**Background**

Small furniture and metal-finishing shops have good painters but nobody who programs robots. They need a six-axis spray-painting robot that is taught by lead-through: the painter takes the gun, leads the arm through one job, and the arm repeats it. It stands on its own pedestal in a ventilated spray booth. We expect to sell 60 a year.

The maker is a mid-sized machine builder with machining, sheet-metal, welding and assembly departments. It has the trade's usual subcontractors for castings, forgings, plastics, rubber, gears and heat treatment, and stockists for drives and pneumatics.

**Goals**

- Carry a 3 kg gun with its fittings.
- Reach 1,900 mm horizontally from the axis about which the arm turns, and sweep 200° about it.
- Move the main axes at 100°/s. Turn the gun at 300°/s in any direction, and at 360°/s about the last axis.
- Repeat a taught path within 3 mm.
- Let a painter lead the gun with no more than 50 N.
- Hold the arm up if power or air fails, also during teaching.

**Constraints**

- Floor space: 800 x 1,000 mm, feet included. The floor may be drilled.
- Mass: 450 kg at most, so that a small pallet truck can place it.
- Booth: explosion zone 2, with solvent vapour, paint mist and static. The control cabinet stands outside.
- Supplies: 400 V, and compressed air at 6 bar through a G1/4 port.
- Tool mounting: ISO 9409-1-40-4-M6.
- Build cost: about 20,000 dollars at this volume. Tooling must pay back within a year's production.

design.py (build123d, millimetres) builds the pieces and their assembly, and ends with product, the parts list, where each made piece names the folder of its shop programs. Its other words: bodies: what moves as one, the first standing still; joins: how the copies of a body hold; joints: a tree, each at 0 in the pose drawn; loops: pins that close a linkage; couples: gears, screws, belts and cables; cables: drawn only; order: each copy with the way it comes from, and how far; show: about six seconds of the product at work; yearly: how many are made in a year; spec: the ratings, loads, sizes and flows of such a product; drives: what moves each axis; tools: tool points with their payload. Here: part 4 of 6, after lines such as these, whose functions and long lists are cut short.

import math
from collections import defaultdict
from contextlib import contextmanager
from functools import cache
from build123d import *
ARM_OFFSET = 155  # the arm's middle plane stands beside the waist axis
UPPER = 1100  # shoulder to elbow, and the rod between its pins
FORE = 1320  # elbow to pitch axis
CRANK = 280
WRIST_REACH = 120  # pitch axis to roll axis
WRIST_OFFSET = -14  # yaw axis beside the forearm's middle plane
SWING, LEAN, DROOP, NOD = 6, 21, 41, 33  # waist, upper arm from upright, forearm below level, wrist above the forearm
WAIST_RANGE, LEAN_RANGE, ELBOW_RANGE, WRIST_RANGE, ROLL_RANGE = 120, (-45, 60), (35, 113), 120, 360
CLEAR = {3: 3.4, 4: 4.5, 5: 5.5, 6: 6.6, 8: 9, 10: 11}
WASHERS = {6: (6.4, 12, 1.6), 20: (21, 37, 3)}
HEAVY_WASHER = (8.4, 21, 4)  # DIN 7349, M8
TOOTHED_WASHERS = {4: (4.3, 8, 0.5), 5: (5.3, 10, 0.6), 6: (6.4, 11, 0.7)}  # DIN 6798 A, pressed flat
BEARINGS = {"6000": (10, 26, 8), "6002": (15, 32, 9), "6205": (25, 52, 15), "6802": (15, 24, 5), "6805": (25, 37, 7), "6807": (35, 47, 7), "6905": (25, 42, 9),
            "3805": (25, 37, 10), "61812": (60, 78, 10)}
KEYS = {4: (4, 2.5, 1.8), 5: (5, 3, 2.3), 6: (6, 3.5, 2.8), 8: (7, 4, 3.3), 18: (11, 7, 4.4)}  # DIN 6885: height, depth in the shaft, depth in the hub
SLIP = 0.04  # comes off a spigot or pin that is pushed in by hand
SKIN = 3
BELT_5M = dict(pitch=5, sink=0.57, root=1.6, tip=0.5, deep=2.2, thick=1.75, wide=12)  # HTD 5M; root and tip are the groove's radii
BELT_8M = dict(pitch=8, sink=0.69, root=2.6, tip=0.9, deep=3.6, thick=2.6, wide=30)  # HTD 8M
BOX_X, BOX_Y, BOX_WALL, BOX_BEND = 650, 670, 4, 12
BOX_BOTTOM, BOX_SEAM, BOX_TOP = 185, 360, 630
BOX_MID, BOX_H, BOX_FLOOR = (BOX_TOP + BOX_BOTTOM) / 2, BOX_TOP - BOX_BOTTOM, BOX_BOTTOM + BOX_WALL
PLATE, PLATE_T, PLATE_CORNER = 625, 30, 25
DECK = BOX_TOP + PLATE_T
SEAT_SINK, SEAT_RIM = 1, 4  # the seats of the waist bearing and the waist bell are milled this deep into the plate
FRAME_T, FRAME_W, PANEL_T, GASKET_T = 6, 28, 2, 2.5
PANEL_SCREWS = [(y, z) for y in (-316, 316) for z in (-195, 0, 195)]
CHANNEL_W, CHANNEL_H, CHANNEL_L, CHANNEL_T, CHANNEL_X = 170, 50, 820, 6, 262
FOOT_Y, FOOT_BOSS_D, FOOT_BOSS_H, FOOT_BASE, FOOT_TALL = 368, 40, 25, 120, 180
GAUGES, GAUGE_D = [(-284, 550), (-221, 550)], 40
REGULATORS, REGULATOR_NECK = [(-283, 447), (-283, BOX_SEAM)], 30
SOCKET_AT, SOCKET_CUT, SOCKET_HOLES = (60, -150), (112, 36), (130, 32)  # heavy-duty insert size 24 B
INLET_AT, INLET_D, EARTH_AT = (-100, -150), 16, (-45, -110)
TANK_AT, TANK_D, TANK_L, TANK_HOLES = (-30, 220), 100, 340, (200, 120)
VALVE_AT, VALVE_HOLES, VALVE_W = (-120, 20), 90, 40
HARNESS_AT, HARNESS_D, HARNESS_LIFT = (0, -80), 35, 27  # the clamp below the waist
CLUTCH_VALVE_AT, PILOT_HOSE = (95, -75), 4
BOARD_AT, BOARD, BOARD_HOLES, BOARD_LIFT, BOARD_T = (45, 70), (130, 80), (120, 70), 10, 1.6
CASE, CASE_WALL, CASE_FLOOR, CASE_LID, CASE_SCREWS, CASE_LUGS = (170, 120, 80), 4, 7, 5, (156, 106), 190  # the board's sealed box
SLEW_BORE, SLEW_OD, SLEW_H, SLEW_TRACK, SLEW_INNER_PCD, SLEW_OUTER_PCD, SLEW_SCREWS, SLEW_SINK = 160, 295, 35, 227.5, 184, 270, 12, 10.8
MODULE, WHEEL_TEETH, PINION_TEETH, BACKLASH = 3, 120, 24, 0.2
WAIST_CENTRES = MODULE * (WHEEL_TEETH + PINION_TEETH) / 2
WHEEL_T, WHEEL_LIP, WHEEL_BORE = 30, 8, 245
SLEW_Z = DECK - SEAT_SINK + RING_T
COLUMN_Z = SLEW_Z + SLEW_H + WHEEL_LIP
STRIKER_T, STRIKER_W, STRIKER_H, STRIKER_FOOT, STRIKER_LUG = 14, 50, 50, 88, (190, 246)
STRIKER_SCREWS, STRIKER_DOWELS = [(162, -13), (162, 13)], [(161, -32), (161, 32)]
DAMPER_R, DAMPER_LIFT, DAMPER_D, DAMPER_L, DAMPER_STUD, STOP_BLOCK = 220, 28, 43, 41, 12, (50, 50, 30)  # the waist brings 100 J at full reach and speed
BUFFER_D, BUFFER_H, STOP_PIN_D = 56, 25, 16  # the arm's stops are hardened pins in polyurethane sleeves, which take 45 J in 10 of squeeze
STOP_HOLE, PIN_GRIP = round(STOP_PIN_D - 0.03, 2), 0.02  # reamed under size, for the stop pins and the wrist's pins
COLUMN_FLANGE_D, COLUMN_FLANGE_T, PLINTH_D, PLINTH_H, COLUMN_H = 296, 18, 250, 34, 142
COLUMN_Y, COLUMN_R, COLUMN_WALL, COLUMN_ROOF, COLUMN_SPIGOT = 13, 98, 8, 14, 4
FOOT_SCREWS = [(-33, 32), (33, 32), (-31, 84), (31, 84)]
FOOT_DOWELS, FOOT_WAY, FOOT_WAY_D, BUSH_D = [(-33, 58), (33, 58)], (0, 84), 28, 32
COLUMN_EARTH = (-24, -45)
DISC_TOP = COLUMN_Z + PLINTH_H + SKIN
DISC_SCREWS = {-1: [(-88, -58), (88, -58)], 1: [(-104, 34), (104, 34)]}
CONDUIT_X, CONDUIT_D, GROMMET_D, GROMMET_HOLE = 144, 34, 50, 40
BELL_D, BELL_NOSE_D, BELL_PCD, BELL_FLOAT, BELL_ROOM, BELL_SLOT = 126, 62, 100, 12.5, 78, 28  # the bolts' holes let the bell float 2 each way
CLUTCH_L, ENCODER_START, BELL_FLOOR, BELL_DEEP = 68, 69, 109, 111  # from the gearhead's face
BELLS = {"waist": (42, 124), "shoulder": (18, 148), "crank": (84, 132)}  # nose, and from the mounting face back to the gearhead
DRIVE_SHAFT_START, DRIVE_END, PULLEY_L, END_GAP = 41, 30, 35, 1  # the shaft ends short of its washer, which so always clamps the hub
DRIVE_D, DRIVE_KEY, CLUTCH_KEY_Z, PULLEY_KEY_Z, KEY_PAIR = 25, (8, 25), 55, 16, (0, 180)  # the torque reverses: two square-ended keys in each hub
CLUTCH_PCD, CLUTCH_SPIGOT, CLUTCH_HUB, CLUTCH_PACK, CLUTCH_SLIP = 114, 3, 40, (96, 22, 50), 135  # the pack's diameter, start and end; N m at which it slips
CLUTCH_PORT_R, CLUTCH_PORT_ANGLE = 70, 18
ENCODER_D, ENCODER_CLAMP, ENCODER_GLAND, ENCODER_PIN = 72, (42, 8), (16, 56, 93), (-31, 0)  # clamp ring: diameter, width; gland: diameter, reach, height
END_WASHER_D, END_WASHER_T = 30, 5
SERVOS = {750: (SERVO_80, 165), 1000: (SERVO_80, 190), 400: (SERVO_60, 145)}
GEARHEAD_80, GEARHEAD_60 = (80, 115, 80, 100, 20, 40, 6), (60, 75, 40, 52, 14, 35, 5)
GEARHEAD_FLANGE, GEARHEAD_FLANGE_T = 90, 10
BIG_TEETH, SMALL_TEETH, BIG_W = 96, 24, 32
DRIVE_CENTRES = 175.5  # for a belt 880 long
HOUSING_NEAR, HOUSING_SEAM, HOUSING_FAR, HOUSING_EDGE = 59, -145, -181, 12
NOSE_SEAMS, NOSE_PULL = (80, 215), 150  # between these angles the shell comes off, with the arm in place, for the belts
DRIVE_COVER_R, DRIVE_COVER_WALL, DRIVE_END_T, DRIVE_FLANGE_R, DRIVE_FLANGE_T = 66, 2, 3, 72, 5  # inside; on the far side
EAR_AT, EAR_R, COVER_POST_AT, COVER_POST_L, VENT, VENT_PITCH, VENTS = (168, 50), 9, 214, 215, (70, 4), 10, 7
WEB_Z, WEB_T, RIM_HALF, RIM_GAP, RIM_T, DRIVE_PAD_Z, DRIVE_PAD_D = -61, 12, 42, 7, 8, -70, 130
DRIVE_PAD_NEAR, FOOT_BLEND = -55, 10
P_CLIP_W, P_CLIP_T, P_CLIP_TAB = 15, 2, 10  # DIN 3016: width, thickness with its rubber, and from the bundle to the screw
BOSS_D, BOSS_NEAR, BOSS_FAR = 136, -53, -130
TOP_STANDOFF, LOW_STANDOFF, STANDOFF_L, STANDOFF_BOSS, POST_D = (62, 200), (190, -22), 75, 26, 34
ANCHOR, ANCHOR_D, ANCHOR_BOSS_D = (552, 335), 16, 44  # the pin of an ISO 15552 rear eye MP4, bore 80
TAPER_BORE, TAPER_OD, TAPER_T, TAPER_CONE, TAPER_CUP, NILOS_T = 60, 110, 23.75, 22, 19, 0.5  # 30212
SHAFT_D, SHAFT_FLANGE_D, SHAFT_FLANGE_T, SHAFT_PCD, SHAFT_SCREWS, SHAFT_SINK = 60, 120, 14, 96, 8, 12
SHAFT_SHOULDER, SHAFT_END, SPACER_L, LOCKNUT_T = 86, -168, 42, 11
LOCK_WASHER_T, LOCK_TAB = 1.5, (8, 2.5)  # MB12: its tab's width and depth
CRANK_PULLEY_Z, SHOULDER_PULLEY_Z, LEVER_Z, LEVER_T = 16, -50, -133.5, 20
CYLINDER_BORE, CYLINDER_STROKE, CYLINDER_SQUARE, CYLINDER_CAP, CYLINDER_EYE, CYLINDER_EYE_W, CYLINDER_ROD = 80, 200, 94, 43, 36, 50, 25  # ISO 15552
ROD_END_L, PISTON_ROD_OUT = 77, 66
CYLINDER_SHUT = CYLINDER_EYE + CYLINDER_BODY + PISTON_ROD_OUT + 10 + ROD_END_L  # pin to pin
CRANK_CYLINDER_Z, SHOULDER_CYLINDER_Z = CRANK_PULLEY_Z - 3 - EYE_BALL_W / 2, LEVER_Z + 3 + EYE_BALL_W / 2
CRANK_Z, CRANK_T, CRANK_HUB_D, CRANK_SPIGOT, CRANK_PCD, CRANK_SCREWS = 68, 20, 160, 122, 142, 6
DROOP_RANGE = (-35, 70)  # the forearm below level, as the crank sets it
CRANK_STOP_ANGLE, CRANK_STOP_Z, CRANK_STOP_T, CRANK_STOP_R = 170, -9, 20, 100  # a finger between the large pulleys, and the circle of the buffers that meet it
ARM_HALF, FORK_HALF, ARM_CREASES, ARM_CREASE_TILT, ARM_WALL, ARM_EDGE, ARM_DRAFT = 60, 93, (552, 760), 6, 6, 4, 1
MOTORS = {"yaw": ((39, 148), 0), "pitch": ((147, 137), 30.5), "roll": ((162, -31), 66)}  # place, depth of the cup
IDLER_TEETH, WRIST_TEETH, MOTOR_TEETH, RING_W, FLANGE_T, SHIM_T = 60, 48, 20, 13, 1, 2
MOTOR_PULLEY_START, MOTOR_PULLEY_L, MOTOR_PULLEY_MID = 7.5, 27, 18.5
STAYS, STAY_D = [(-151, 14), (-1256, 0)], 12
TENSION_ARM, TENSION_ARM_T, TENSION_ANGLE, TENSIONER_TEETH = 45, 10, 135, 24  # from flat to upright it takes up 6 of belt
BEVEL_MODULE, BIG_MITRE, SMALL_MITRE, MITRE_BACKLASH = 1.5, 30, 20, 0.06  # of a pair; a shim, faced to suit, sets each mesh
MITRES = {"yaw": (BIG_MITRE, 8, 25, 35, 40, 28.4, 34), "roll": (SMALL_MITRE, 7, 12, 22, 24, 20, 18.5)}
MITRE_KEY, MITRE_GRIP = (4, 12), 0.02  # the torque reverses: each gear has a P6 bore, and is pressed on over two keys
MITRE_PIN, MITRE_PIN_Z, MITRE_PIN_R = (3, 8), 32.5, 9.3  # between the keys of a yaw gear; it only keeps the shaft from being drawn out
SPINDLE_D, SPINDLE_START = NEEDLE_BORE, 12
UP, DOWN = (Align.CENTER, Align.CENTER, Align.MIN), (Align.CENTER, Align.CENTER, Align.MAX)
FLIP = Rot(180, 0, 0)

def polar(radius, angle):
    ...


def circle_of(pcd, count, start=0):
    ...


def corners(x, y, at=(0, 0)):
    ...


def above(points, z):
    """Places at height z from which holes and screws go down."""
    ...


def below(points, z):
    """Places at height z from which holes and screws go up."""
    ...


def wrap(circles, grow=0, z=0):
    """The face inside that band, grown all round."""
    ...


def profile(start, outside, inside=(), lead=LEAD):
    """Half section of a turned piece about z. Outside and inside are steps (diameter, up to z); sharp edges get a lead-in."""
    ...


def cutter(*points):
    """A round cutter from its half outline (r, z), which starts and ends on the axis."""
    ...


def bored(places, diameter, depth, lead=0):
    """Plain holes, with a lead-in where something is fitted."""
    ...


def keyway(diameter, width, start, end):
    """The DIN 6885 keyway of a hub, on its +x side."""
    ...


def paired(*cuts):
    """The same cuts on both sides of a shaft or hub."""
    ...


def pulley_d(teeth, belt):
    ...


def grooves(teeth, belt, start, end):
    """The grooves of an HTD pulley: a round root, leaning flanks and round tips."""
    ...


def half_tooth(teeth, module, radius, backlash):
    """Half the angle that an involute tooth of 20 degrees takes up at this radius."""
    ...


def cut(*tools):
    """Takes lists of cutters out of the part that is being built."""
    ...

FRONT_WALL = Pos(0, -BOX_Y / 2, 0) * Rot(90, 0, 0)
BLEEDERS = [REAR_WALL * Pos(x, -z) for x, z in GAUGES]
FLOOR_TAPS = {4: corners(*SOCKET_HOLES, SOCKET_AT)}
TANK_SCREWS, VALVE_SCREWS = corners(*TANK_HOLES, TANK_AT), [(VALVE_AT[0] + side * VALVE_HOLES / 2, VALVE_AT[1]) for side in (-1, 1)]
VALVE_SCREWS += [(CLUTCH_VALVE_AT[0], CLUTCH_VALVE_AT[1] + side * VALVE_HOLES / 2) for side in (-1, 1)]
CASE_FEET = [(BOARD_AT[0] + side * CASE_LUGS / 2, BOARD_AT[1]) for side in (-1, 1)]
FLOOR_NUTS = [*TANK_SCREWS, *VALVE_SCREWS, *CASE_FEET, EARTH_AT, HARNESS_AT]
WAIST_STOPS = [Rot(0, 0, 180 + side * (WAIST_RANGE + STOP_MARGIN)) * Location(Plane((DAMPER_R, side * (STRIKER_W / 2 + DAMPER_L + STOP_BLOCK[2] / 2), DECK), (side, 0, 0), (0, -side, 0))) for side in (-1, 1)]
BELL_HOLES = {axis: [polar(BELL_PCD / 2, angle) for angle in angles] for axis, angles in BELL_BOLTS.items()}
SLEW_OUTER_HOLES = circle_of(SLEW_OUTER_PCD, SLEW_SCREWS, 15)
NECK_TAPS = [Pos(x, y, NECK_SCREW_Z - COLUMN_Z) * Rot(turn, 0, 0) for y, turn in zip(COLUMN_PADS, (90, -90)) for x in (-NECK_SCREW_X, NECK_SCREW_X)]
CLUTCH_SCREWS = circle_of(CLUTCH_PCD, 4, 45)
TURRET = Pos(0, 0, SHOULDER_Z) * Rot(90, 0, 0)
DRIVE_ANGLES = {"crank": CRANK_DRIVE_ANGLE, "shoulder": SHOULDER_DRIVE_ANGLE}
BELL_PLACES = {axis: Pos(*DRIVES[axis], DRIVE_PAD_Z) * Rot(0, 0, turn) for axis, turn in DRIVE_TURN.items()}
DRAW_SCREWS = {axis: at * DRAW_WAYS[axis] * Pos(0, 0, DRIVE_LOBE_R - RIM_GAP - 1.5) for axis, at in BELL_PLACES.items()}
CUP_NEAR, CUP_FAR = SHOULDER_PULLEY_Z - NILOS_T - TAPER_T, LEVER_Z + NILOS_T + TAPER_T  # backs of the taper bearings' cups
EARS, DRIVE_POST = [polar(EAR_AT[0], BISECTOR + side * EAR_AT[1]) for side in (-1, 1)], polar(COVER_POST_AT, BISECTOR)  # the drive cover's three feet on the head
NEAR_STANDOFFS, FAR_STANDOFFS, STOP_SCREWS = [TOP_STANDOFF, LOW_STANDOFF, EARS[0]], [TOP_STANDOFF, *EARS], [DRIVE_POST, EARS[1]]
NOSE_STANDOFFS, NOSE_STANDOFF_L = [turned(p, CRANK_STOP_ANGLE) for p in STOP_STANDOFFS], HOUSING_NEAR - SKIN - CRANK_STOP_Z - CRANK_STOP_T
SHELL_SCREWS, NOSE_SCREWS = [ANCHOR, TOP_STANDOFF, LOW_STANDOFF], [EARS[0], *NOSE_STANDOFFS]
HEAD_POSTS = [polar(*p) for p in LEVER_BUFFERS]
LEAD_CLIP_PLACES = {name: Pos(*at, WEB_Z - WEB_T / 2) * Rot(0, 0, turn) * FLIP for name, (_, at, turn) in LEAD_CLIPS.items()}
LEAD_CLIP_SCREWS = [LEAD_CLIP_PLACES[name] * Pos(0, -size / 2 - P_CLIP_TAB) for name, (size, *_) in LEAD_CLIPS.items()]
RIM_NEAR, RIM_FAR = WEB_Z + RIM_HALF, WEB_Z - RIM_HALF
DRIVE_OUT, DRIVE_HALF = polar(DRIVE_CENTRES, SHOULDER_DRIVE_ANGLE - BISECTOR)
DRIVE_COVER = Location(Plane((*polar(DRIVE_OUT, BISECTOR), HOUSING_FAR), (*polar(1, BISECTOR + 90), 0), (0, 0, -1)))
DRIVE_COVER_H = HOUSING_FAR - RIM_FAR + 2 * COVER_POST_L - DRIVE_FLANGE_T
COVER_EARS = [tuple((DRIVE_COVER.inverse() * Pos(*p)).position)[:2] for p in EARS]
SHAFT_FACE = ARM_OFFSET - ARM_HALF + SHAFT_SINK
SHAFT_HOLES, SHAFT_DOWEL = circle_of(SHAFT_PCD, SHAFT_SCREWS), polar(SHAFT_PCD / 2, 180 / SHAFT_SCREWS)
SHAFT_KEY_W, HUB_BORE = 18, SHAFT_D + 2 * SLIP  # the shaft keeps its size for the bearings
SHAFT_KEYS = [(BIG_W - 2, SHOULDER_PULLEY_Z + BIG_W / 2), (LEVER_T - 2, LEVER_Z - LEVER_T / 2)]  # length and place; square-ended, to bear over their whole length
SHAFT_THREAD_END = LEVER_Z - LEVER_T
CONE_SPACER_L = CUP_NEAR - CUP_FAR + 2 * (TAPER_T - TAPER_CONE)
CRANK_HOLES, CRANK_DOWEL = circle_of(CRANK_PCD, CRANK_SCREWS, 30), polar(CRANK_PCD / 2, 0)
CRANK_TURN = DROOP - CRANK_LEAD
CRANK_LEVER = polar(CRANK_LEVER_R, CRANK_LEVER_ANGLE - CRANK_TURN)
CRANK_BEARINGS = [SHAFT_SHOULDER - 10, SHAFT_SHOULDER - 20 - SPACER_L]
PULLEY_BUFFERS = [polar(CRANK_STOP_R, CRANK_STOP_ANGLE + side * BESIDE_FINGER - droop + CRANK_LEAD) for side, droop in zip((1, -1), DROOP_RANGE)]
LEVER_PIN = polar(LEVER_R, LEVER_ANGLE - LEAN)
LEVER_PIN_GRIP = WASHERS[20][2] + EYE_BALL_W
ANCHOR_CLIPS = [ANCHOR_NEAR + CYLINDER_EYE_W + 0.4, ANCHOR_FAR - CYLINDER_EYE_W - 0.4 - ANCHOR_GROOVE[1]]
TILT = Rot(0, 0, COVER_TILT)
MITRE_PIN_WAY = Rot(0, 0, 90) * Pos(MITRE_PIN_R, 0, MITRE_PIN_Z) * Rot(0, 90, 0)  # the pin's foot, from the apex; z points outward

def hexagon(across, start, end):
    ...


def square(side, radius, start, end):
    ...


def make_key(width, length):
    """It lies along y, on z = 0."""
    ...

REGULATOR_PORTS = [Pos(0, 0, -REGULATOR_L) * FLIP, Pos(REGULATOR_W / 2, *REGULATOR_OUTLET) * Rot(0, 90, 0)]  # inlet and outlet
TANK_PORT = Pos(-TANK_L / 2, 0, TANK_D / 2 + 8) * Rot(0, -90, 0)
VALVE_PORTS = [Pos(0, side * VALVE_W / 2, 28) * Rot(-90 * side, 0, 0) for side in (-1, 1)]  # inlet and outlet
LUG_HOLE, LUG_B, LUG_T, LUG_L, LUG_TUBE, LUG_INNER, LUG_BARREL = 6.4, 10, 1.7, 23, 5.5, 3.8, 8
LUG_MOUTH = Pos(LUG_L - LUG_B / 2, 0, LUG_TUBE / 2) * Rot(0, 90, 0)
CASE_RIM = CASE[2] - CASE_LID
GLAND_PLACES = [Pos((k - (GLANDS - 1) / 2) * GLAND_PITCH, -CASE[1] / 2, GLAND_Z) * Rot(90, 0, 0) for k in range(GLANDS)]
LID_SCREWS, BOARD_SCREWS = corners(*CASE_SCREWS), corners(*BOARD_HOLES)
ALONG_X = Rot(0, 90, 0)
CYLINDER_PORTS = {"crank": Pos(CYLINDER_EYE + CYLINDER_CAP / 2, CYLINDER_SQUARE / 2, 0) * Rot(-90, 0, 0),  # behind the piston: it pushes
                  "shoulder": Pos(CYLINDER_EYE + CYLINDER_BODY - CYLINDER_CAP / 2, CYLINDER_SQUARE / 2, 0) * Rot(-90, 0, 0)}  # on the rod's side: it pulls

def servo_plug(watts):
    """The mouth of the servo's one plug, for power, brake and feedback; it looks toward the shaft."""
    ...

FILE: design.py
@cache
def make_servo_rotor(watts):
    (side, *_, shaft, reach), length = SERVOS[watts]
    with BuildPart() as rotor:
        revolve(profile(-15.1 - length / 2, [(side / 2, -15.1), (shaft, reach)], lead=0), Axis.Z)
        key = 6 if shaft > 17 else 5
        add(Plane((shaft / 2 - KEYS[key][1], 0, reach - 12), (0, 1, 0), (1, 0, 0)) * make_key(key, 20))
    return rotor.part


def gearhead_room(gearhead, servo):
    """From the output face: where the planet carrier ends and the input begins."""
    return -gearhead[1] + servo[5] + 6


@cache
def make_gearhead_case(gearhead, servo):
    (body, length, pilot, circle, shaft, *_), (side, spigot, holes, screw, motor_shaft, _) = gearhead, servo
    parting = gearhead_room(gearhead, servo)
    with BuildPart() as case:
        revolve(profile(-length, [(body, 0), (pilot, 3)] if pilot < body else [(body, 3)], lead=0), Axis.Z)
        add(square(side, side / 10, -length, 20 - length))
        if pilot < body:
            cut(bored(above(circle_of(circle, 4), 0), 5, 10))
        else:
            add(Rot(0, 0, 45) * square(GEARHEAD_FLANGE, 14, -GEARHEAD_FLANGE_T, 0))
            cut(bored(above(circle_of(circle, 4), 0), CLEAR[6], GEARHEAD_FLANGE_T))
        cut(bored(below([(0, 0)], -length), spigot, 3.5), bored(below(circle_of(holes, 4, 45), -length), screw, 14), bored(below([(0, 0)], -length), motor_shaft + 6, 8))
        cut(bored(above([(0, 0)], 3), shaft + 0.1, 20), bored(above([(0, 0)], -14), body / 2 + 0.2, -14 - parting + 0.1), bored(above([(0, 0)], parting), body / 2 - 1.8, parting + length - 6))
    return case.part


@cache
def make_gearhead_output(gearhead, servo):
    body, *_, shaft, reach, key = gearhead
    with BuildPart() as output:
        revolve(profile(gearhead_room(gearhead, servo), [(body / 2, -14.1), (shaft, reach)], lead=0), Axis.Z)
        add(Plane((shaft / 2 - KEYS[key][1], 0, reach - 14.5), (0, 1, 0), (1, 0, 0)) * make_key(key, 25))
    return output.part


@cache
def make_gearhead_input(gearhead, servo):
    start, end = 6.1 - gearhead[1], gearhead_room(gearhead, servo) - 0.2
    with BuildPart() as hub:
        revolve(profile(start, [(gearhead[0] / 2 - 2, end)], lead=0), Axis.Z)
        cut(bored(below([(0, 0)], start), servo[4], servo[5] - 5), keyway(servo[4], 6 if servo[4] > 17 else 5, start, start + servo[5] - 5))
    return hub.part


CLUTCH_PORT = Rot(0, 0, CLUTCH_PORT_ANGLE) * Pos(CLUTCH_PORT_R, 0, CLUTCH_L - 2)  # the mouth of its elbow


@cache
def make_clutch_housing():
    """Stands between the gearhead and the bell; z runs from the gearhead's face."""
    (pack, start, end), (_, _, pilot, circle, *_) = CLUTCH_PACK, GEARHEAD_80
    with BuildPart() as housing:
        revolve(profile(0, [(BELL_D, CLUTCH_L), (BELL_ROOM - SLIP, CLUTCH_L + CLUTCH_SPIGOT)],
                        [(pilot, 3.5), (CLUTCH_HUB + 0.2, start - 0.1), (pack + 0.2, end + 0.1), (CLUTCH_HUB + 0.2, CLUTCH_L), (60, CLUTCH_L + CLUTCH_SPIGOT)]), Axis.Z)
        add([*bored([CLUTCH_PORT], PILOT_HOSE + 5, 20), *bored([CLUTCH_PORT * Pos(0, 0, -15) * Rot(0, 90, 0)], PILOT_HOSE + 4, CLUTCH_PORT_R - BELL_D / 2 + 1)])
        cut(bored(below(circle_of(circle, 4), 0), 6, 14), bored(below(CLUTCH_SCREWS, 0), CLEAR[6], CLUTCH_L), bored([CLUTCH_PORT], PILOT_HOSE, 14))
    return housing.part


@cache
def make_clutch_hubs():
    (pack, start, end), parting = CLUTCH_PACK, DRIVE_SHAFT_START - 0.5
    with BuildPart() as hubs:
        revolve(profile(8, [(CLUTCH_HUB, start), (pack, end), (CLUTCH_HUB, CLUTCH_L)], [(20, parting), (DRIVE_D, CLUTCH_L)], lead=0), Axis.Z)
        cut(keyway(20, 6, 0, parting), paired(keyway(DRIVE_D, DRIVE_KEY[0], parting, CLUTCH_L)))
    return hubs.part


ENCODER_END = BELL_FLOOR - 0.5
ENCODER_MOUTH = Pos(ENCODER_GLAND[1], 0, ENCODER_GLAND[2]) * Rot(0, 90, 0)


@cache
def make_encoder_housing():
    """z runs from the gearhead's face; the pin in the bell's floor takes its torque."""
    with BuildPart() as housing:
        revolve(profile(ENCODER_START + ENCODER_CLAMP[1], [(ENCODER_D, ENCODER_END)], [(35, ENCODER_END)]), Axis.Z)
        add(bored([ENCODER_MOUTH], ENCODER_GLAND[0], ENCODER_GLAND[1] - ENCODER_D / 2 + 2))
        cut(bored(above([ENCODER_PIN], ENCODER_END), 4.05, 6), bored([ENCODER_MOUTH], 4, 10))
    return housing.part


@cache
def make_encoder_ring():  # the clamp's slit and screw are not drawn
    with BuildPart() as ring:
        revolve(profile(ENCODER_START, [(ENCODER_CLAMP[0], ENCODER_START + ENCODER_CLAMP[1] - 0.1), (34.8, ENCODER_END)], [(DRIVE_D, ENCODER_END)], lead=0), Axis.Z)
    return ring.part


@cache
def make_small_pulley():
    size, (start, end) = pulley_d(SMALL_TEETH, BELT_8M), (2.5, PULLEY_L - 1.5)
    with BuildPart() as pulley:
        revolve(profile(0, [(33, 1), (size + 6, start), (size, end), (size + 6, PULLEY_L)], [(DRIVE_D, DRIVE_END), (END_WASHER_D + 4, PULLEY_L)], lead=0), Axis.Z)
        cut(grooves(SMALL_TEETH, BELT_8M, start, end), paired(keyway(DRIVE_D, DRIVE_KEY[0], 0, PULLEY_L)))
    return pulley.part


@cache
def make_motor_pulley():
    size, start = pulley_d(MOTOR_TEETH, BELT_5M), MOTOR_PULLEY_MID - RING_W / 2
    with BuildPart() as pulley:
        revolve(profile(0, [(26, start - 1.5), (size + 4, start), (size, start + RING_W), (size + 4, MOTOR_PULLEY_L)], [(GEARHEAD_60[4], MOTOR_PULLEY_L)], lead=0), Axis.Z)
        cut(grooves(MOTOR_TEETH, BELT_5M, start, start + RING_W), keyway(GEARHEAD_60[4], 5, 0, MOTOR_PULLEY_L), bored([Pos(-13, 0, 5) * Rot(0, -90, 0)], 4, 7))
    return pulley.part


@cache
def make_tensioner():
    """Its shoulder lies on the arm at z = 0."""
    size = pulley_d(TENSIONER_TEETH, BELT_5M)
    with BuildPart() as roller:
        revolve(profile(-TENSION_ARM_T, [(6, 0), (12, 1), (size + 4, 2), (size, 2 + RING_W), (size + 4, 3 + RING_W)], lead=0), Axis.Z)
        cut(grooves(TENSIONER_TEETH, BELT_5M, 2, 2 + RING_W), hexagon(5, RING_W - 1, RING_W + 3))
    return roller.part


def belt_length(circles):
    return 5 * round(wrap(circles, BELT_5M["sink"]).outer_wire().length / 5)


def belt(circles, kind):
    """A timing belt round its pulleys."""
    with BuildPart() as band:
        with BuildSketch():
            add(wrap(circles, kind["thick"]))
            add(wrap(circles), mode=Mode.SUBTRACT)
        extrude(amount=kind["wide"] / 2, both=True)
    return band.part


BIG_R, SMALL_R = pulley_d(BIG_TEETH, BELT_8M) / 2, pulley_d(SMALL_TEETH, BELT_8M) / 2
IDLER_R, WRIST_R, MOTOR_R = [pulley_d(teeth, BELT_5M) / 2 for teeth in (IDLER_TEETH, WRIST_TEETH, MOTOR_TEETH)]
TENSIONER_AT, TENSIONER_R = tuple(Vector(STAYS[0]) + Vector(polar(TENSION_ARM, TENSION_ANGLE)))[:2], pulley_d(TENSIONER_TEETH, BELT_5M) / 2
ARM_BELTS = {axis: [(*at, MOTOR_R), (0, UPPER, IDLER_R)] for axis, (at, _) in MOTORS.items()}
FOREARM_BELT = [(0, 0, WRIST_R), (*TENSIONER_AT, TENSIONER_R), (-FORE, 0, WRIST_R)]


@cache
def make_main_belt():
    return belt([(0, 0, BIG_R), (DRIVE_CENTRES, 0, SMALL_R)], BELT_8M)


@cache
def make_arm_belt(axis):
    return belt(ARM_BELTS[axis], BELT_5M)


@cache
def make_forearm_belt():
    return belt(FOREARM_BELT, BELT_5M)


@cache
def make_mitre_gear(kind):
    """Straight teeth toward the apex at the origin, with a gap on +x."""
    teeth, face, bore, hub, end, land, _ = MITRES[kind]
    radius, module, slant = teeth * BEVEL_MODULE / 2, BEVEL_MODULE, math.sqrt(0.5)
    toe, back = 1 - face * slant / radius, radius / slant

    def heel(height, side=0):
        """A point on the back cone, this far above the pitch circle, on one flank of the gap."""
        half = math.radians(180 * slant / teeth - half_tooth(teeth / slant, module, back + height, MITRE_BACKLASH / 2))
        return Vector(radius + height * slant, side * half * (back + height), radius - height * slant)
    low, middle, high = -1.25 * module, 0, 1.3 * module
    gap = [Wire([Edge.make_three_point_arc(*[heel(h, -1) * k for h in (low, middle, high)]), Edge.make_line(heel(high, -1) * k, heel(high, 1) * k),
                 Edge.make_three_point_arc(*[heel(h, 1) * k for h in (high, middle, low)]), Edge.make_line(heel(low, 1) * k, heel(low, -1) * k)]) for k in (toe - 0.08, 1.06)]
    rim = [(p.X, p.Z) for p in (heel(-2 * module) * toe, heel(module) * toe, heel(module), heel(-2 * module))]
    boss = [(hub / 2, rim[-1][1]), (hub / 2, end)] if hub / 2 < rim[-1][0] - 0.2 else [(hub / 2, end)]
    with BuildPart() as gear:
        add(cutter((0, rim[0][1]), *rim, *boss, (land / 2, end), (land / 2, end + 1), (0, end + 1)))
        tooth_gap = Solid.make_loft(gap, ruled=True)
        cut([Rot(0, 0, 360 * k / teeth) * tooth_gap for k in range(teeth)], bored(above([(0, 0)], end + 1), bore - MITRE_GRIP, end, 0.3), paired(keyway(bore, MITRE_KEY[0], 0, end + 1)))
        cut(bored([MITRE_PIN_WAY * Pos(0, 0, hub / 2)], MITRE_PIN[0] - PIN_GRIP, hub / 2) if kind == "yaw" else bored(above([(0, 0)], SPINDLE_START), 16.6, 2))
    return gear.part


@cache
def make_board():  # interlocks the clutches' air valve, and feeds the other air valves
    with BuildPart() as board:
        Box(*BOARD, BOARD_T, align=UP)
        cut(bored(above(corners(*BOARD_HOLES), BOARD_T), 3.2, BOARD_T))
    return board.part


# ================================================================ where every copy goes, and in which order
PEDESTAL = Rot(0, 0, -SWING)
ARM = TURRET * Pos(0, 0, ARM_OFFSET) * Rot(0, 0, LEAN)
FOREARM = ARM * Pos(0, UPPER, 0) * Rot(0, 0, DROOP - LEAN)
CRANK_FRAME = TURRET * Rot(0, 0, CRANK_TURN)
ROD = CRANK_FRAME * Pos(-CRANK, 0, ARM_OFFSET) * Rot(0, 0, LEAN - CRANK_TURN)
SHAFT = TURRET * Rot(0, 0, LEAN)
WRIST = FOREARM * Pos(-FORE, 0, 0) * Rot(0, 0, -NOD)
BALL = WRIST * Pos(-WRIST_REACH, 0, WRIST_OFFSET) * Rot(90, 0, 0)
COVER = ARM * Pos(0, 0, ARM_HALF) * TILT
BOTH_SIDES = (Pos(), Rot(180, 0, 0))
FORWARD, BACK = (0, 0, 1), (0, 0, -1)
SCREW_NAMES = {"ISO4762": "Cap screw", "ISO7380": "Button screw", "ISO10642": "Countersunk screw", "ISO4026": "Set screw"}

PLACES, BODIES, STANDARD = defaultdict(list), defaultdict(list), {}
JOINS, JOINTS, COUPLES, LOOPS, ORDER = [], [], [], [], []
BENCHES = [ORDER]


def spot(at, *point):
    return [round(v, 4) for v in (at * Pos(*point)).position] if point else [round(v, 4) for v in at.position]


def way(at, local=FORWARD):
    return [round(v, 7) for v in (at * Pos(*local)).position - at.position]


def move(at, come, travel):
    """The way in, told in the coordinates of a place: one direction and its travel, or a list of straight moves."""
    return {"path": [way(at, leg) for leg in come]} if isinstance(come, list) else {"from": way(at, come), "travel": travel}


def copy(piece, body, at):
    PLACES[piece].append(at)
    BODIES[body].append(f"{piece}-{len(PLACES[piece])}")
    return BODIES[body][-1]


def put(piece, body, places, come=FORWARD, travel=80, frame=None, join=None):
    """Fits copies of a piece; those that come the same way share a step. join: the copy that they are joined to, and how."""
    names, steps = [], defaultdict(list)
    for at in places if isinstance(places, list) else [places]:
        names.append(copy(piece, body, at))
        steps[repr(move(frame or at, come, travel))].append((names[-1], move(frame or at, come, travel)))
    BENCHES[-1].extend({"put": [name for name, _ in step], **step[0][1]} for step in steps.values())
    JOINS.extend([name, *join] for name in names if join)
    return names if isinstance(places, list) else names[0]


def put_unit(parts, at, come=FORWARD, travel=80, frame=None):
    """Fits a bought unit: (piece, body) or (piece, body, place) for each of its parts."""
    names = [copy(piece, body, own[0] if own else at) for piece, body, *own in parts]
    BENCHES[-1].append({"put": names, **move(frame or at, come, travel)})
    return names


def lay(piece, body, at, how):
    """Belts and hoses bend on their way in. An endless belt is laid while all that it encircles still has a free end, and is tensioned afterwards."""
    BENCHES[-1].append({"put": [copy(piece, body, at)], "in_place": how})
    return BODIES[body][-1]


@contextmanager
def group(name, at, come=FORWARD, travel=300):
    """What is fitted inside this block is built on a bench first."""
    BENCHES.append([])
    yield
    steps = BENCHES.pop()
    BENCHES[-1].extend([{"group": name, "steps": steps}, {"put": [f"@{name}"], **move(at, come, travel)}])


def screws(standard, size, length, body, on, places, **how):
    """All but the screws that earth something go in with medium thread locker."""
    code = f"M{size}x{length}"
    STANDARD[f"{SCREW_NAMES[standard]} {code}"] = {"bought": f"{standard} {code}", "finish": "blackened steel"}
    return put(f"{SCREW_NAMES[standard]} {code}", body, [on * at for at in places], **{"travel": length + 15, **how})


def cover_screws(standard, size, length, body, on, places, **how):
    """They earth a plastic cover: each goes in dry, and is nipped up on a toothed washer that bites the primer, which is masked there against the top coat."""
    put(f"Toothed washer M{size}", body, [on * at for at in places], **{"travel": 20, **how})
    screws(standard, size, length, body, on, [at * Pos(0, 0, TOOTHED_WASHERS[size][2]) for at in places], **how)


def dowels(diameter, length, body, on, places, seat, hardened=False, **how):
    """Pins are m6."""
    STANDARD[f"Dowel {diameter}x{length}"] = {"bought": f"ISO2338 {diameter}x{length}"} if not hardened else {
        "bought": f"hardened dowel pin {diameter} m6 x {length}, steel, ISO 8734", "material": "bearing steel", "finish": "ground steel", "grams": round(diameter ** 2 * length * 0.0062, 1)}
    return put(f"Dowel {diameter}x{length}", body, [on * at for at in places], join=(seat, "press"), **{"travel": length + 15, **how})


def stops(length, body, on, places, seat):
    """They stand just beyond the controller's range."""
    pins = dowels(STOP_PIN_D, length, body, on, [at * Pos(0, 0, BUFFER_H - length) for at in places], seat, hardened=True)
    for pin, at in zip(pins, places):
        put("Buffer", body, on * at, travel=BUFFER_H + 10, join=(pin, "press"))


def key(width, length, z, diameter, body, shaft, come=FORWARD):
    STANDARD[f"Key {width}x{length}"] = {"bought": f"{'square' if width >= DRIVE_KEY[0] else 'round'}-ended key {width} x {KEYS[width][0]} x {length} to DIN 6885", "material": "steel C45", "finish": "steel",
                                         "grams": round(width * KEYS[width][0] * length * 0.007, 1)}
    return put(f"Key {width}x{length}", body, shaft * Location(Plane((diameter / 2 - KEYS[width][1], 0, z), (0, 1, 0), (1, 0, 0))), come, 15)


def key_pair(width, length, z, diameter, body, shaft, come=FORWARD):
    for turn in KEY_PAIR:
        key(width, length, z, diameter, body, shaft * Rot(0, 0, turn), come)


def earth_point(name, body, at, **how):
    """A lug under a screw of its own, on a masked seat."""
    put("Earth lug", body, at, **{"travel": 20, **how})
    screws("ISO4762", 6, 12, body, at, above([(0, 0)], LUG_T), **how)
    EARTH_POINTS[name] = (body, at * LUG_MOUTH)


def bearing(code, inner, outer, at, come=FORWARD, travel=80, seat=None):
    for ring, share in (("inner", 0.4), ("outer", 0.6)):
        STANDARD[f"Bearing {code} {ring} ring"] = {"bought": f"BEARING {code}"} if code not in SPECIAL_BEARINGS else {
            "bought": SPECIAL_BEARINGS[code][0], "material": "bearing steel", "finish": "ground steel", "grams": round(share * SPECIAL_BEARINGS[code][1])}
    rings = put_unit([(f"Bearing {code} inner ring", inner), (f"Bearing {code} outer ring", outer)], at, come, travel)
    JOINS.extend([[rings[1], seat, "press"]] if seat else [])
    return rings


def needles(inner, outer, at, come, seat):
    _, cup = put_unit([("Needles", inner), ("Needle cup", outer)], at, come, 30)
    JOINS.append([cup, seat, "press"])


def pulley_flange(teeth, body, at, pulley, come=FORWARD):
    put("Large pulley flange" if teeth == IDLER_TEETH else "Small pulley flange", body, at, come, 20, join=(pulley, "press"))


SPECIAL_BEARINGS = {"61812": ("thin section ball bearing 61812-2RS1, sealed on both sides, 60 x 78 x 10, 11.4 kN", 105), "3805": ("double-row angular contact ball bearing 3805-2RS, 25 x 37 x 10", 32),
                    "6807": ("thin section ball bearing 6807-2RS, 35 x 47 x 7", 29), "6905": ("thin section ball bearing 6905-2RS, 25 x 42 x 9", 42)}


def hinge(name, on, moves, at, span=None, **more):
    JOINTS.append({"name": name, "type": "hinge", "on": on, "moves": moves, "at": spot(at), "axis": way(at), **({"range": list(span)} if span else {}), **more})


def servo_and_gearhead(axis, body, output, face, watts, gearhead, ratio, turn=0, out=None):
    """Fits a gearhead's servo, and sets the rotor's hinge; face is the gearhead's output face."""
    frame, (_, _, circle, screw, *_) = face * Pos(0, 0, -gearhead[1]) * Rot(0, 0, turn), SERVOS[watts][0]
    case, rotor = put_unit([(f"Servo {watts} W", body), (f"Servo {watts} W rotor", f"{axis} rotor")], frame, out or BACK, 60)
    screws("ISO4762", screw, 20, body, frame, below(circle_of(circle, 4, 45), -10), **({"come": [(0, 0, -SERVOS[watts][1] - 20), *out[1:]], "frame": frame} if out else {"travel": SERVOS[watts][1] + 25}))
    hinge(f"{axis} rotor", body, f"{axis} rotor", frame)
    COUPLES.append({"follows": f"{axis} rotor", "drive": f"{axis} drive", "ratio": ratio, "between": [output[2], output[1]], "unit": True})
    PLUGS[axis] = (body, frame * Pos(servo_plug(watts)))
    return [case, rotor]


def gearhead_parts(ratio, axis, body, face, turn, phase=0):
    return [(f"Gearhead {ratio} case", body), (f"Gearhead {ratio} output", f"{axis} drive", face * Rot(0, 0, phase)), (f"Gearhead {ratio} input", f"{axis} rotor", face * Rot(0, 0, turn))]


PLUGS, BELL_FACES, MOTOR_PARTS, EARTH_POINTS = {}, {}, {}, {}


def main_drive(axis, body, at, watts, ratio, wheel, turn=0, phase=0, out=None):
    """Servo, gearhead and clutch in a row, on the bell that holds the encoder and the shaft; at is the bell's mounting face. out: the last move, if it is fitted inside the pedestal."""
    (nose, length), moving = BELLS[axis], f"{axis} drive"
    face, total = at * Pos(0, 0, -length), nose + length
    shaft = face * Rot(0, 0, phase)

    def leaves(drop, sign=-1):
        return {"come": [(0, 0, sign * drop), *out], "frame": at} if out else {"come": BACK, "frame": at, "travel": drop}
    with group(f"{axis} bell", at, leaves(150)["come"], 250):
        housing = put(f"{axis.capitalize()} bell", body, at)
        bearing("6205", moving, body, face * Pos(0, 0, BELL_DEEP), BACK, 120, housing)
        spindle = put("Long drive shaft" if axis == "crank" else "Short drive shaft", moving, shaft, BACK, 230)
        dowels(4, 12, body, face, below([ENCODER_PIN], BELL_FLOOR + 8), housing, travel=60)
        ring, _ = put_unit([("Encoder ring", moving), ("Encoder housing", body)], face, BACK, 100)
        JOINS.append([ring, spindle, "clamp"])
        key_pair(*DRIVE_KEY, CLUTCH_KEY_Z, DRIVE_D, moving, shaft, [(0, 0, 8), (0, -90, 0)])
        put_unit([("Clutch housing", body), ("Clutch hubs", moving, shaft)], face, BACK, 90)
        screws("ISO4762", 6, 80, body, face, below(CLUTCH_SCREWS, 0))
        put("Long bearing spacer" if axis == "crank" else "Short bearing spacer", moving, face * Pos(0, 0, BELL_DEEP + BEARINGS["6205"][2]), travel=140)
        JOINS.append([bearing("6205", moving, body, face * Pos(0, 0, total - BEARINGS["6205"][2]), seat=housing)[0], spindle, "press"])  # k5 seat, drawn at its nominal size
        key_pair(*DRIVE_KEY, total + PULLEY_KEY_Z, DRIVE_D, moving, shaft)
    wall, bolt = (PLATE_T - SEAT_SINK, 45) if out else (DRIVE_PAD_NEAR - DRIVE_PAD_Z, 35)  # the bolts come through the wall, so that nothing fixed stands beside the sliding gearhead
    put("Heavy washer M8", body, [at * p for p in above(BELL_HOLES[axis], wall)], travel=30)
    screws("ISO4762", 8, bolt, body, at, above(BELL_HOLES[axis], wall + HEAVY_WASHER[2]))
    end = put(wheel, moving, shaft * Pos(0, 0, total))
    put("End washer", moving, shaft * Pos(0, 0, total + DRIVE_END))
    screws("ISO10642", 8, 20, moving, shaft, above([(0, 0)], total + DRIVE_END + END_WASHER_T))
    gearhead = put_unit(gearhead_parts(ratio, axis, body, face, turn, phase), face, **leaves(60))
    screws("ISO4762", 6, 20, body, face, below(circle_of(GEARHEAD_80[3], 4), -GEARHEAD_FLANGE_T), **leaves(150))
    hinge(moving, body, moving, at)
    MOTOR_PARTS[axis] = servo_and_gearhead(axis, body, gearhead, face, watts, GEARHEAD_80, ratio, turn, out=out and [(0, 0, -36), (0, 150, 0), (0, 0, 60), *out])
    BELL_FACES[axis] = (body, face)
    return end


TANK, VALVE, BOARD_BOX = [PEDESTAL * Pos(*at, BOX_FLOOR) for at in (TANK_AT, VALVE_AT, BOARD_AT)]
CLUTCH_VALVE = PEDESTAL * Pos(*CLUTCH_VALVE_AT, BOX_FLOOR) * Rot(0, 0, 90)
EARTH_LUGS = [PEDESTAL * Pos(*EARTH_AT, BOX_FLOOR + k * LUG_T) * Rot(0, 0, turn) for k, turn in enumerate((0, 180))]

def fit_pedestal():
    lower = put("Lower shell", "pedestal", PEDESTAL)
    put("Floor nut", "pedestal", [PEDESTAL * at for at in below(FLOOR_NUTS, BOX_BOTTOM)], travel=20, join=(lower, "press"))
    upper = put("Upper shell", "pedestal", PEDESTAL, travel=100, join=(lower, "weld"))  # MIG butt seam, ground flush
    for end in PANEL_ENDS:
        JOINS.append([put("Panel frame", "pedestal", end * Pos(0, 0, -FRAME_T), join=(lower, "weld")), upper, "weld"])  # MIG fillets from inside
    put("Top plate", "pedestal", PEDESTAL * Pos(0, 0, BOX_TOP), join=(upper, "weld"))  # MIG fillet all round
    put("Stop block", "pedestal", [PEDESTAL * at for at in WAIST_STOPS], frame=PEDESTAL, join=("Top plate-1", "weld"))
    for x in (-CHANNEL_X, CHANNEL_X):
        channel = put("Foot channel", "pedestal", PEDESTAL * Pos(x, 0, BOX_BOTTOM), BACK, join=(lower, "weld"))
        put("Foot boss", "pedestal", [PEDESTAL * p for p in below([(x, -FOOT_Y), (x, FOOT_Y)], BOX_BOTTOM - CHANNEL_T)], join=(channel, "weld"))
    for k, (x, y) in enumerate(corners(2 * CHANNEL_X, 2 * FOOT_Y)):
        with group(f"foot {k + 1}", PEDESTAL, BACK, 80):
            put("Levelling foot", "pedestal", PEDESTAL * Pos(x, y, 0))
            put("Foot nut", "pedestal", PEDESTAL * Pos(x, y, BOX_BOTTOM - CHANNEL_T - FOOT_BOSS_H) * FLIP, BACK)
    inside = {"come": [(0, 0, 45), (-700, 0, 0)], "frame": PEDESTAL}
    put("Socket", "pedestal", PEDESTAL * Pos(*SOCKET_AT, BOX_BOTTOM) * FLIP)
    screws("ISO4762", 4, 10, "pedestal", PEDESTAL, below(FLOOR_TAPS[4], BOX_BOTTOM - 5), travel=40)
    put("Air inlet", "pedestal", PEDESTAL * Pos(*INLET_AT, BOX_BOTTOM), BACK)
    put("Inlet nut", "pedestal", PEDESTAL * Pos(*INLET_AT, BOX_FLOOR), **inside)
    with group("board box", PEDESTAL, inside["come"]):
        put("Board box", "pedestal", BOARD_BOX)
        put("Cable gland", "pedestal", [BOARD_BOX * at for at in GLAND_PLACES], travel=20)
        put("Board standoff", "pedestal", [BOARD_BOX * at for at in above(BOARD_SCREWS, CASE_FLOOR)])
        put("Clutch board", "pedestal", BOARD_BOX * Pos(0, 0, CASE_FLOOR + BOARD_LIFT))
        screws("ISO4762", 3, 6, "pedestal", BOARD_BOX, above(BOARD_SCREWS, CASE_FLOOR + BOARD_LIFT + BOARD_T), travel=80)
    put("Board box lid", "pedestal", BOARD_BOX * Pos(0, 0, CASE_RIM), **inside)
    screws("ISO4762", 4, 16, "pedestal", BOARD_BOX, above(LID_SCREWS, CASE[2]), **inside)
    with group("tank", PEDESTAL, inside["come"]):
        put("Air tank", "pedestal", TANK)
        put("Air distributor", "pedestal", TANK * TANK_PORT, travel=30)
    screws("ISO4762", 6, 12, "pedestal", PEDESTAL, above(TANK_SCREWS, BOX_FLOOR + 3), come=[(0, 0, 120), (-700, 0, 0)], frame=PEDESTAL)
    with group("clutch valve", PEDESTAL, inside["come"]):
        put("Clutch valve", "pedestal", CLUTCH_VALVE)
        put("Push-in fitting", "pedestal", CLUTCH_VALVE * VALVE_PORTS[0], travel=30)
        put("Pilot distributor", "pedestal", CLUTCH_VALVE * VALVE_PORTS[1], travel=30)
    with group("valve", PEDESTAL, inside["come"]):
        put("Valve block", "pedestal", VALVE)
        put("Push-in fitting", "pedestal", [VALVE * port for port in VALVE_PORTS], travel=30)
    screws("ISO4762", 6, 16, "pedestal", PEDESTAL, above(VALVE_SCREWS + CASE_FEET, BOX_FLOOR + 6), come=[(0, 0, 120), (-700, 0, 0)], frame=PEDESTAL)
    for lug in EARTH_LUGS:
        put("Earth lug", "pedestal", lug, **inside)
    screws("ISO4762", 6, 12, "pedestal", PEDESTAL, above([EARTH_AT], BOX_FLOOR + 2 * LUG_T), **inside)
    put("Housing standoff", "pedestal", PEDESTAL * Pos(*HARNESS_AT, BOX_FLOOR), **inside)
    put("Harness clamp", "pedestal", PEDESTAL * Pos(*HARNESS_AT, BOX_FLOOR + STANDOFF_L), **inside)
    for k, at in enumerate(REGULATORS):
        regulator = PEDESTAL * FRONT_WALL * Pos(*at, -BOX_WALL)
        with group(f"regulator {k + 1}", regulator, [(0, 0, -80), (-200, 0, 0)]):
            put("Regulator", "pedestal", regulator)
            put("Push-in fitting", "pedestal", [regulator * port for port in REGULATOR_PORTS], travel=30)
        put("Regulator nut", "pedestal", PEDESTAL * FRONT_WALL * Pos(*at))
    put("Gauge", "pedestal", [PEDESTAL * FRONT_WALL * Pos(*at) for at in GAUGES], join=(upper, "clamp"))
    put("Bleed valve", "pedestal", [PEDESTAL * at * Pos(0, 0, -BOX_WALL) for at in BLEEDERS], [(0, -80, 0), (-200, 0, 0)], frame=PEDESTAL)
    put("Inlet nut", "pedestal", [PEDESTAL * at for at in BLEEDERS])


PANEL_ENDS = [PEDESTAL * Location(Plane((side * BOX_X / 2, 0, BOX_MID), (0, side, 0), (side, 0, 0))) for side in (-1, 1)]
WAIST_DRIVE = PEDESTAL * Pos(WAIST_CENTRES, 0, BOX_TOP + SEAT_SINK) * Rot(0, 0, 180)


def fit_waist():
    pinion = main_drive("waist", "pedestal", WAIST_DRIVE, 750, 20, "Waist pinion", phase=180 / PINION_TEETH, out=[(-400, 0, 0)])
    put("Waist damper", "pedestal", [PEDESTAL * at * Pos(0, DAMPER_LIFT, STOP_BLOCK[2] / 2) for at in WAIST_STOPS], travel=30)
    put("Centring ring", "pedestal", PEDESTAL * Pos(0, 0, DECK - SEAT_SINK))
    with group("turret", Pos(), travel=100):
        column = put("Column", "turret", Pos(0, 0, COLUMN_Z))
        dowels(8, 24, "turret", Pos(), above(FOOT_DOWELS, COLUMN_Z + COLUMN_H - 12), column)
        put("Harness bush", "turret", Pos(*FOOT_WAY, COLUMN_Z + COLUMN_H - COLUMN_ROOF), travel=30, join=(column, "press"))
        put("Head", "turret", TURRET, (0, 1, 0))
        screws("ISO4762", 10, 35, "turret", Pos(), below(FOOT_SCREWS, COLUMN_Z + COLUMN_H - COLUMN_ROOF), travel=180)
        earth_point("turret", "turret", Pos(*COLUMN_EARTH, COLUMN_Z + COLUMN_H - COLUMN_ROOF) * Rot(0, 0, 90) * FLIP, travel=180)
        wheel = put("Waist wheel", "turret", Pos(0, 0, COLUMN_Z - WHEEL_T), BACK)
        put_unit([("Waist bearing outer ring", "turret"), ("Waist bearing inner ring", "pedestal", PEDESTAL * Pos(0, 0, SLEW_Z))], Pos(0, 0, SLEW_Z), BACK)
        screws("ISO4762", 10, 50, "turret", Pos(), below(SLEW_OUTER_HOLES, SLEW_Z + SLEW_SINK))
        striker = Pos(0, 0, COLUMN_Z - WHEEL_T) * Rot(0, 180, 0)
        dowels(10, 30, "turret", striker, above(STRIKER_DOWELS, STRIKER_T - 30), wheel, hardened=True)
        put("Striker", "turret", striker)
        screws("ISO10642", 8, 30, "turret", striker, above(STRIKER_SCREWS, STRIKER_T))
    screws("ISO4762", 10, 55, "pedestal", PEDESTAL, below(circle_of(SLEW_INNER_PCD, SLEW_SCREWS), BOX_TOP), come=[(0, 0, -100), (-600, 0, 0)], frame=PEDESTAL)
    for end in PANEL_ENDS:
        put("Panel gasket", "pedestal", end * Pos(0, 0, (WASHERS[6][2] - GASKET_T) / 2))  # drawn free, pressed from both sides
        put("Washer M6", "pedestal", [end * at for at in above(PANEL_SCREWS, 0)], travel=20)
        put("Side panel", "pedestal", end * Pos(0, 0, WASHERS[6][2]))
        screws("ISO4762", 6, 12, "pedestal", end, above(PANEL_SCREWS, WASHERS[6][2] + PANEL_T))
    hinge("waist", "pedestal", "turret", Pos(0, 0, DECK), (-WAIST_RANGE - SWING, WAIST_RANGE - SWING))
    COUPLES.append({"follows": "waist drive", "drive": "waist", "ratio": -WHEEL_TEETH / PINION_TEETH, "between": [pinion, wheel]})
    for side, name in ((-1, "Near disc cover"), (1, "Far disc cover")):
        put(name, "turret", Pos(), (0, side, 0), 320)
        cover_screws("ISO7380", 4, 10, "turret", Pos(), above(DISC_SCREWS[side], DISC_TOP))


BLOCKERS = {}


def cylinder(axis, pin, body, z):
    """A balancing cylinder from the anchor to a lever's pin; pin is the place of the washer under its eye."""
    eye = (TURRET.inverse() * pin).position
    reach = Vector(eye.X, eye.Y) - Vector(ANCHOR)
    barrel = TURRET * Pos(*ANCHOR, z) * Rot(0, 0, math.degrees(math.atan2(reach.Y, reach.X)))
    tip, out, piston = barrel * Pos(reach.length, 0, 0), reach.length - CYLINDER_SHUT, f"{axis} piston"
    ported = barrel * BOTH_SIDES[z > WEB_Z]  # the valve's hose and plug look toward the head's web
    put("Washer M20", body, pin)
    with group(f"{axis} cylinder", pin, travel=120):
        put_unit([("Cylinder barrel", f"{axis} cylinder"), ("Cylinder piston", piston, barrel * Pos(out, 0, 0))], ported)
        for name, port in CYLINDER_PORTS.items():
            put("Blocking valve" if name == axis else "Silencer", f"{axis} cylinder", ported * port, travel=30)
        put("Piston nut", piston, tip * Pos(-ROD_END_L - 10, 0, 0) * ALONG_X * Rot(0, 0, 30))
        put_unit([("Piston eye", piston), ("Piston eye ball", body)], tip, (1, 0, 0))
    put("Lever pin", body, pin)
    screws("ISO10642", 10, 60 if axis == "crank" else 50, body, pin, above([(0, 0)], LEVER_PIN_GRIP + 4))
    hinge(f"{axis} cylinder", "turret", f"{axis} cylinder", barrel)
    JOINTS.append({"name": piston, "type": "slide", "on": f"{axis} cylinder", "moves": piston, "at": spot(tip), "axis": way(barrel, (1, 0, 0)), "range": [round(-out, 2), round(CYLINDER_STROKE - out, 2)]})
    LOOPS.append({"between": [piston, body], "at": spot(tip), "axis": way(TURRET)})
    BLOCKERS[axis] = ported * CYLINDER_PORTS[axis]


def fit_shoulder():
    # To lean far back or forward the crank turns along: the controller and the buffers keep the angle between the arms in its range.
    hinge("shoulder", "turret", "upper arm", TURRET, (LEAN_RANGE[0] - LEAN, LEAN_RANGE[1] - LEAN))
    hinge("crank", "turret", "crank", TURRET, [droop - DROOP for droop in DROOP_RANGE])
    put("Housing standoff", "turret", [TURRET * p for p in above(NEAR_STANDOFFS, RIM_NEAR) + below(FAR_STANDOFFS, RIM_FAR)])
    stops(60, "turret", TURRET, below(HEAD_POSTS, BOSS_FAR), "Head-1")
    put("Anchor pin", "turret", TURRET * Pos(*ANCHOR), travel=200)
    for name, at in LEAD_CLIP_PLACES.items():
        put(name, "turret", TURRET * at)
    screws("ISO4762", 6, 12, "turret", TURRET, [at * Pos(0, 0, P_CLIP_T) for at in LEAD_CLIP_SCREWS], travel=60)
    taper = [("Taper bearing cone", "upper arm"), ("Taper bearing cup", "turret")]
    put_unit(taper, TURRET * Pos(0, 0, CUP_NEAR))
    put("Nilos ring", "upper arm", TURRET * Pos(0, 0, SHOULDER_PULLEY_Z - NILOS_T))
    small = {axis: main_drive(axis, "turret", TURRET * BELL_PLACES[axis], 1000, ratio, "Drive pulley", turn) for axis, ratio, turn in (("shoulder", 25, 90), ("crank", 20, -90))}

    def main_belt(axis, large, z):
        band = lay("Main belt", "turret", TURRET * Pos(0, 0, z + BIG_W / 2) * Rot(0, 0, DRIVE_ANGLES[axis]), "wound")
        COUPLES.append({"follows": f"{axis} drive", "drive": axis, "between": [small[axis], large], "belt": band})
    main_belt("shoulder", put("Shoulder pulley", "upper arm", SHAFT * Pos(0, 0, SHOULDER_PULLEY_Z), travel=120), SHOULDER_PULLEY_Z)  # before the crank's cylinder closes its way
    with group("shoulder shaft", TURRET, travel=300):
        with group("crank hub", TURRET):
            crank_pulley = put("Crank pulley", "crank", CRANK_FRAME)
            bearing("61812", "upper arm", "crank", TURRET * Pos(0, 0, CRANK_BEARINGS[0]), seat=crank_pulley)
            put("Shaft spacer", "upper arm", TURRET * Pos(0, 0, CRANK_BEARINGS[0] - SPACER_L), BACK)
            bearing("61812", "upper arm", "crank", TURRET * Pos(0, 0, CRANK_BEARINGS[1]), BACK, seat=crank_pulley)
            dowels(8, 24, "crank", CRANK_FRAME, above([CRANK_DOWEL], CRANK_Z - 12), crank_pulley)
            stops(45, "crank", CRANK_FRAME, below(PULLEY_BUFFERS, CRANK_PULLEY_Z), crank_pulley)
        with group("dowelled shaft", SHAFT, travel=280):  # the dowel is pressed in while the flange's back lies on the anvil
            shaft = put("Shoulder shaft", "upper arm", SHAFT)
            dowels(8, 24, "upper arm", SHAFT, above([SHAFT_DOWEL], SHAFT_FACE - 12), shaft)
        cylinder("crank", CRANK_FRAME * Pos(*CRANK_LEVER, CRANK_PULLEY_Z) * FLIP, "crank", CRANK_CYLINDER_Z)
        put("Shaft spacer", "upper arm", TURRET * Pos(0, 0, CRANK_BEARINGS[1] - SPACER_L), BACK, 220)
        key_pair(SHAFT_KEY_W, *SHAFT_KEYS[0], SHAFT_D, "upper arm", SHAFT)
    put("Cone spacer", "upper arm", TURRET * Pos(0, 0, (CUP_NEAR + CUP_FAR - CONE_SPACER_L) / 2), BACK, 120)
    put_unit(taper, TURRET * Pos(0, 0, CUP_FAR) * FLIP)
    put("Nilos ring", "upper arm", TURRET * Pos(0, 0, LEVER_Z), BACK)
    key_pair(SHAFT_KEY_W, *SHAFT_KEYS[1], SHAFT_D, "upper arm", SHAFT)
    with group("lever", TURRET, BACK, 120):
        put("Lever", "upper arm", SHAFT * Pos(0, 0, LEVER_Z - LEVER_T))
        cylinder("shoulder", SHAFT * Pos(*LEVER_PIN, LEVER_Z), "upper arm", SHOULDER_CYLINDER_Z)
    put("Lock washer", "upper arm", SHAFT * Pos(0, 0, SHAFT_THREAD_END) * FLIP)
    put("Shaft nut", "upper arm", SHAFT * Pos(0, 0, SHAFT_THREAD_END - LOCK_WASHER_T) * FLIP)
    for z, come in zip(ANCHOR_CLIPS, (FORWARD, BACK)):
        put("Anchor circlip", "turret", TURRET * Pos(*ANCHOR, z + 0.05), come, join=("Anchor pin-1", "snap"))
    main_belt("crank", crank_pulley, CRANK_PULLEY_Z)
    screws("ISO10642", 8, 25, "turret", TURRET, list(DRAW_SCREWS.values()))
    put("Crank stop", "turret", TURRET * Pos(0, 0, CRANK_STOP_Z), (*polar(1, CRANK_STOP_ANGLE), 0), 200)
    screws("ISO4762", 10, 40, "turret", TURRET, above(STOP_SCREWS, CRANK_STOP_Z + CRANK_STOP_T))
    put("Nose standoff", "turret", [TURRET * p for p in above(NOSE_STANDOFFS, CRANK_STOP_Z + CRANK_STOP_T)])
    for name, come, points in (("Housing shell", FORWARD, SHELL_SCREWS), ("Housing nose", (*polar(1, NOSE_PULL), 0), NOSE_SCREWS)):
        put(name, "turret", TURRET, come, 280)
        put("Limiter", "turret", [TURRET * p for p in above(points, HOUSING_NEAR - SKIN)], travel=20)
        cover_screws("ISO7380", 6, 12, "turret", TURRET, above(points, HOUSING_NEAR))
    put("Housing lid", "turret", TURRET, BACK, 400)
    put("Limiter", "turret", [TURRET * p for p in below([ANCHOR, *FAR_STANDOFFS], HOUSING_FAR + SKIN)], travel=20)
    cover_screws("ISO7380", 6, 12, "turret", TURRET, below([ANCHOR, TOP_STANDOFF], HOUSING_FAR))
    for k in range(2):
        put("Cover post", "turret", TURRET * Pos(*DRIVE_POST, RIM_FAR - k * COVER_POST_L) * FLIP)
    hood = TURRET * DRIVE_COVER
    with group("drive cover", hood, travel=390):  # it goes over the plugged servos; its three steel feet carry it and earth it
        flange = put("Drive cover flange", "turret", hood)
        halves = [put("Drive cover", "turret", hood * Pos(0, 0, DRIVE_FLANGE_T) * Rot(0, 0, turn), join=(flange, "weld")) for turn in (0, 180)]  # TIG
        end = put("Drive cover end", "turret", hood * Pos(0, 0, DRIVE_FLANGE_T + DRIVE_COVER_H))
        JOINS.extend([[*halves, "weld"], *[[end, half, "weld"] for half in halves]])
    screws("ISO4762", 6, 20, "turret", hood, above(COVER_EARS, DRIVE_FLANGE_T), travel=400)
    screws("ISO7380", 6, 12, "turret", hood, above([(0, COVER_POST_AT - DRIVE_OUT)], DRIVE_FLANGE_T + DRIVE_COVER_H + DRIVE_END_T))
    for side, name in ((-1, "Front neck cover"), (1, "Rear neck cover")):
        put(name, "turret", Pos(), (side, 0, 0), 300)
    cover_screws("ISO7380", 5, 16, "turret", Pos(0, 0, COLUMN_Z), [at * Pos(0, 0, SKIN) for at in NECK_TAPS])
    put("Grommet", "turret", Pos(CONDUIT_X, 0, DISC_TOP), [(0, 0, 30), (0, -300, 0)], join=("Near disc cover-1", "snap"))
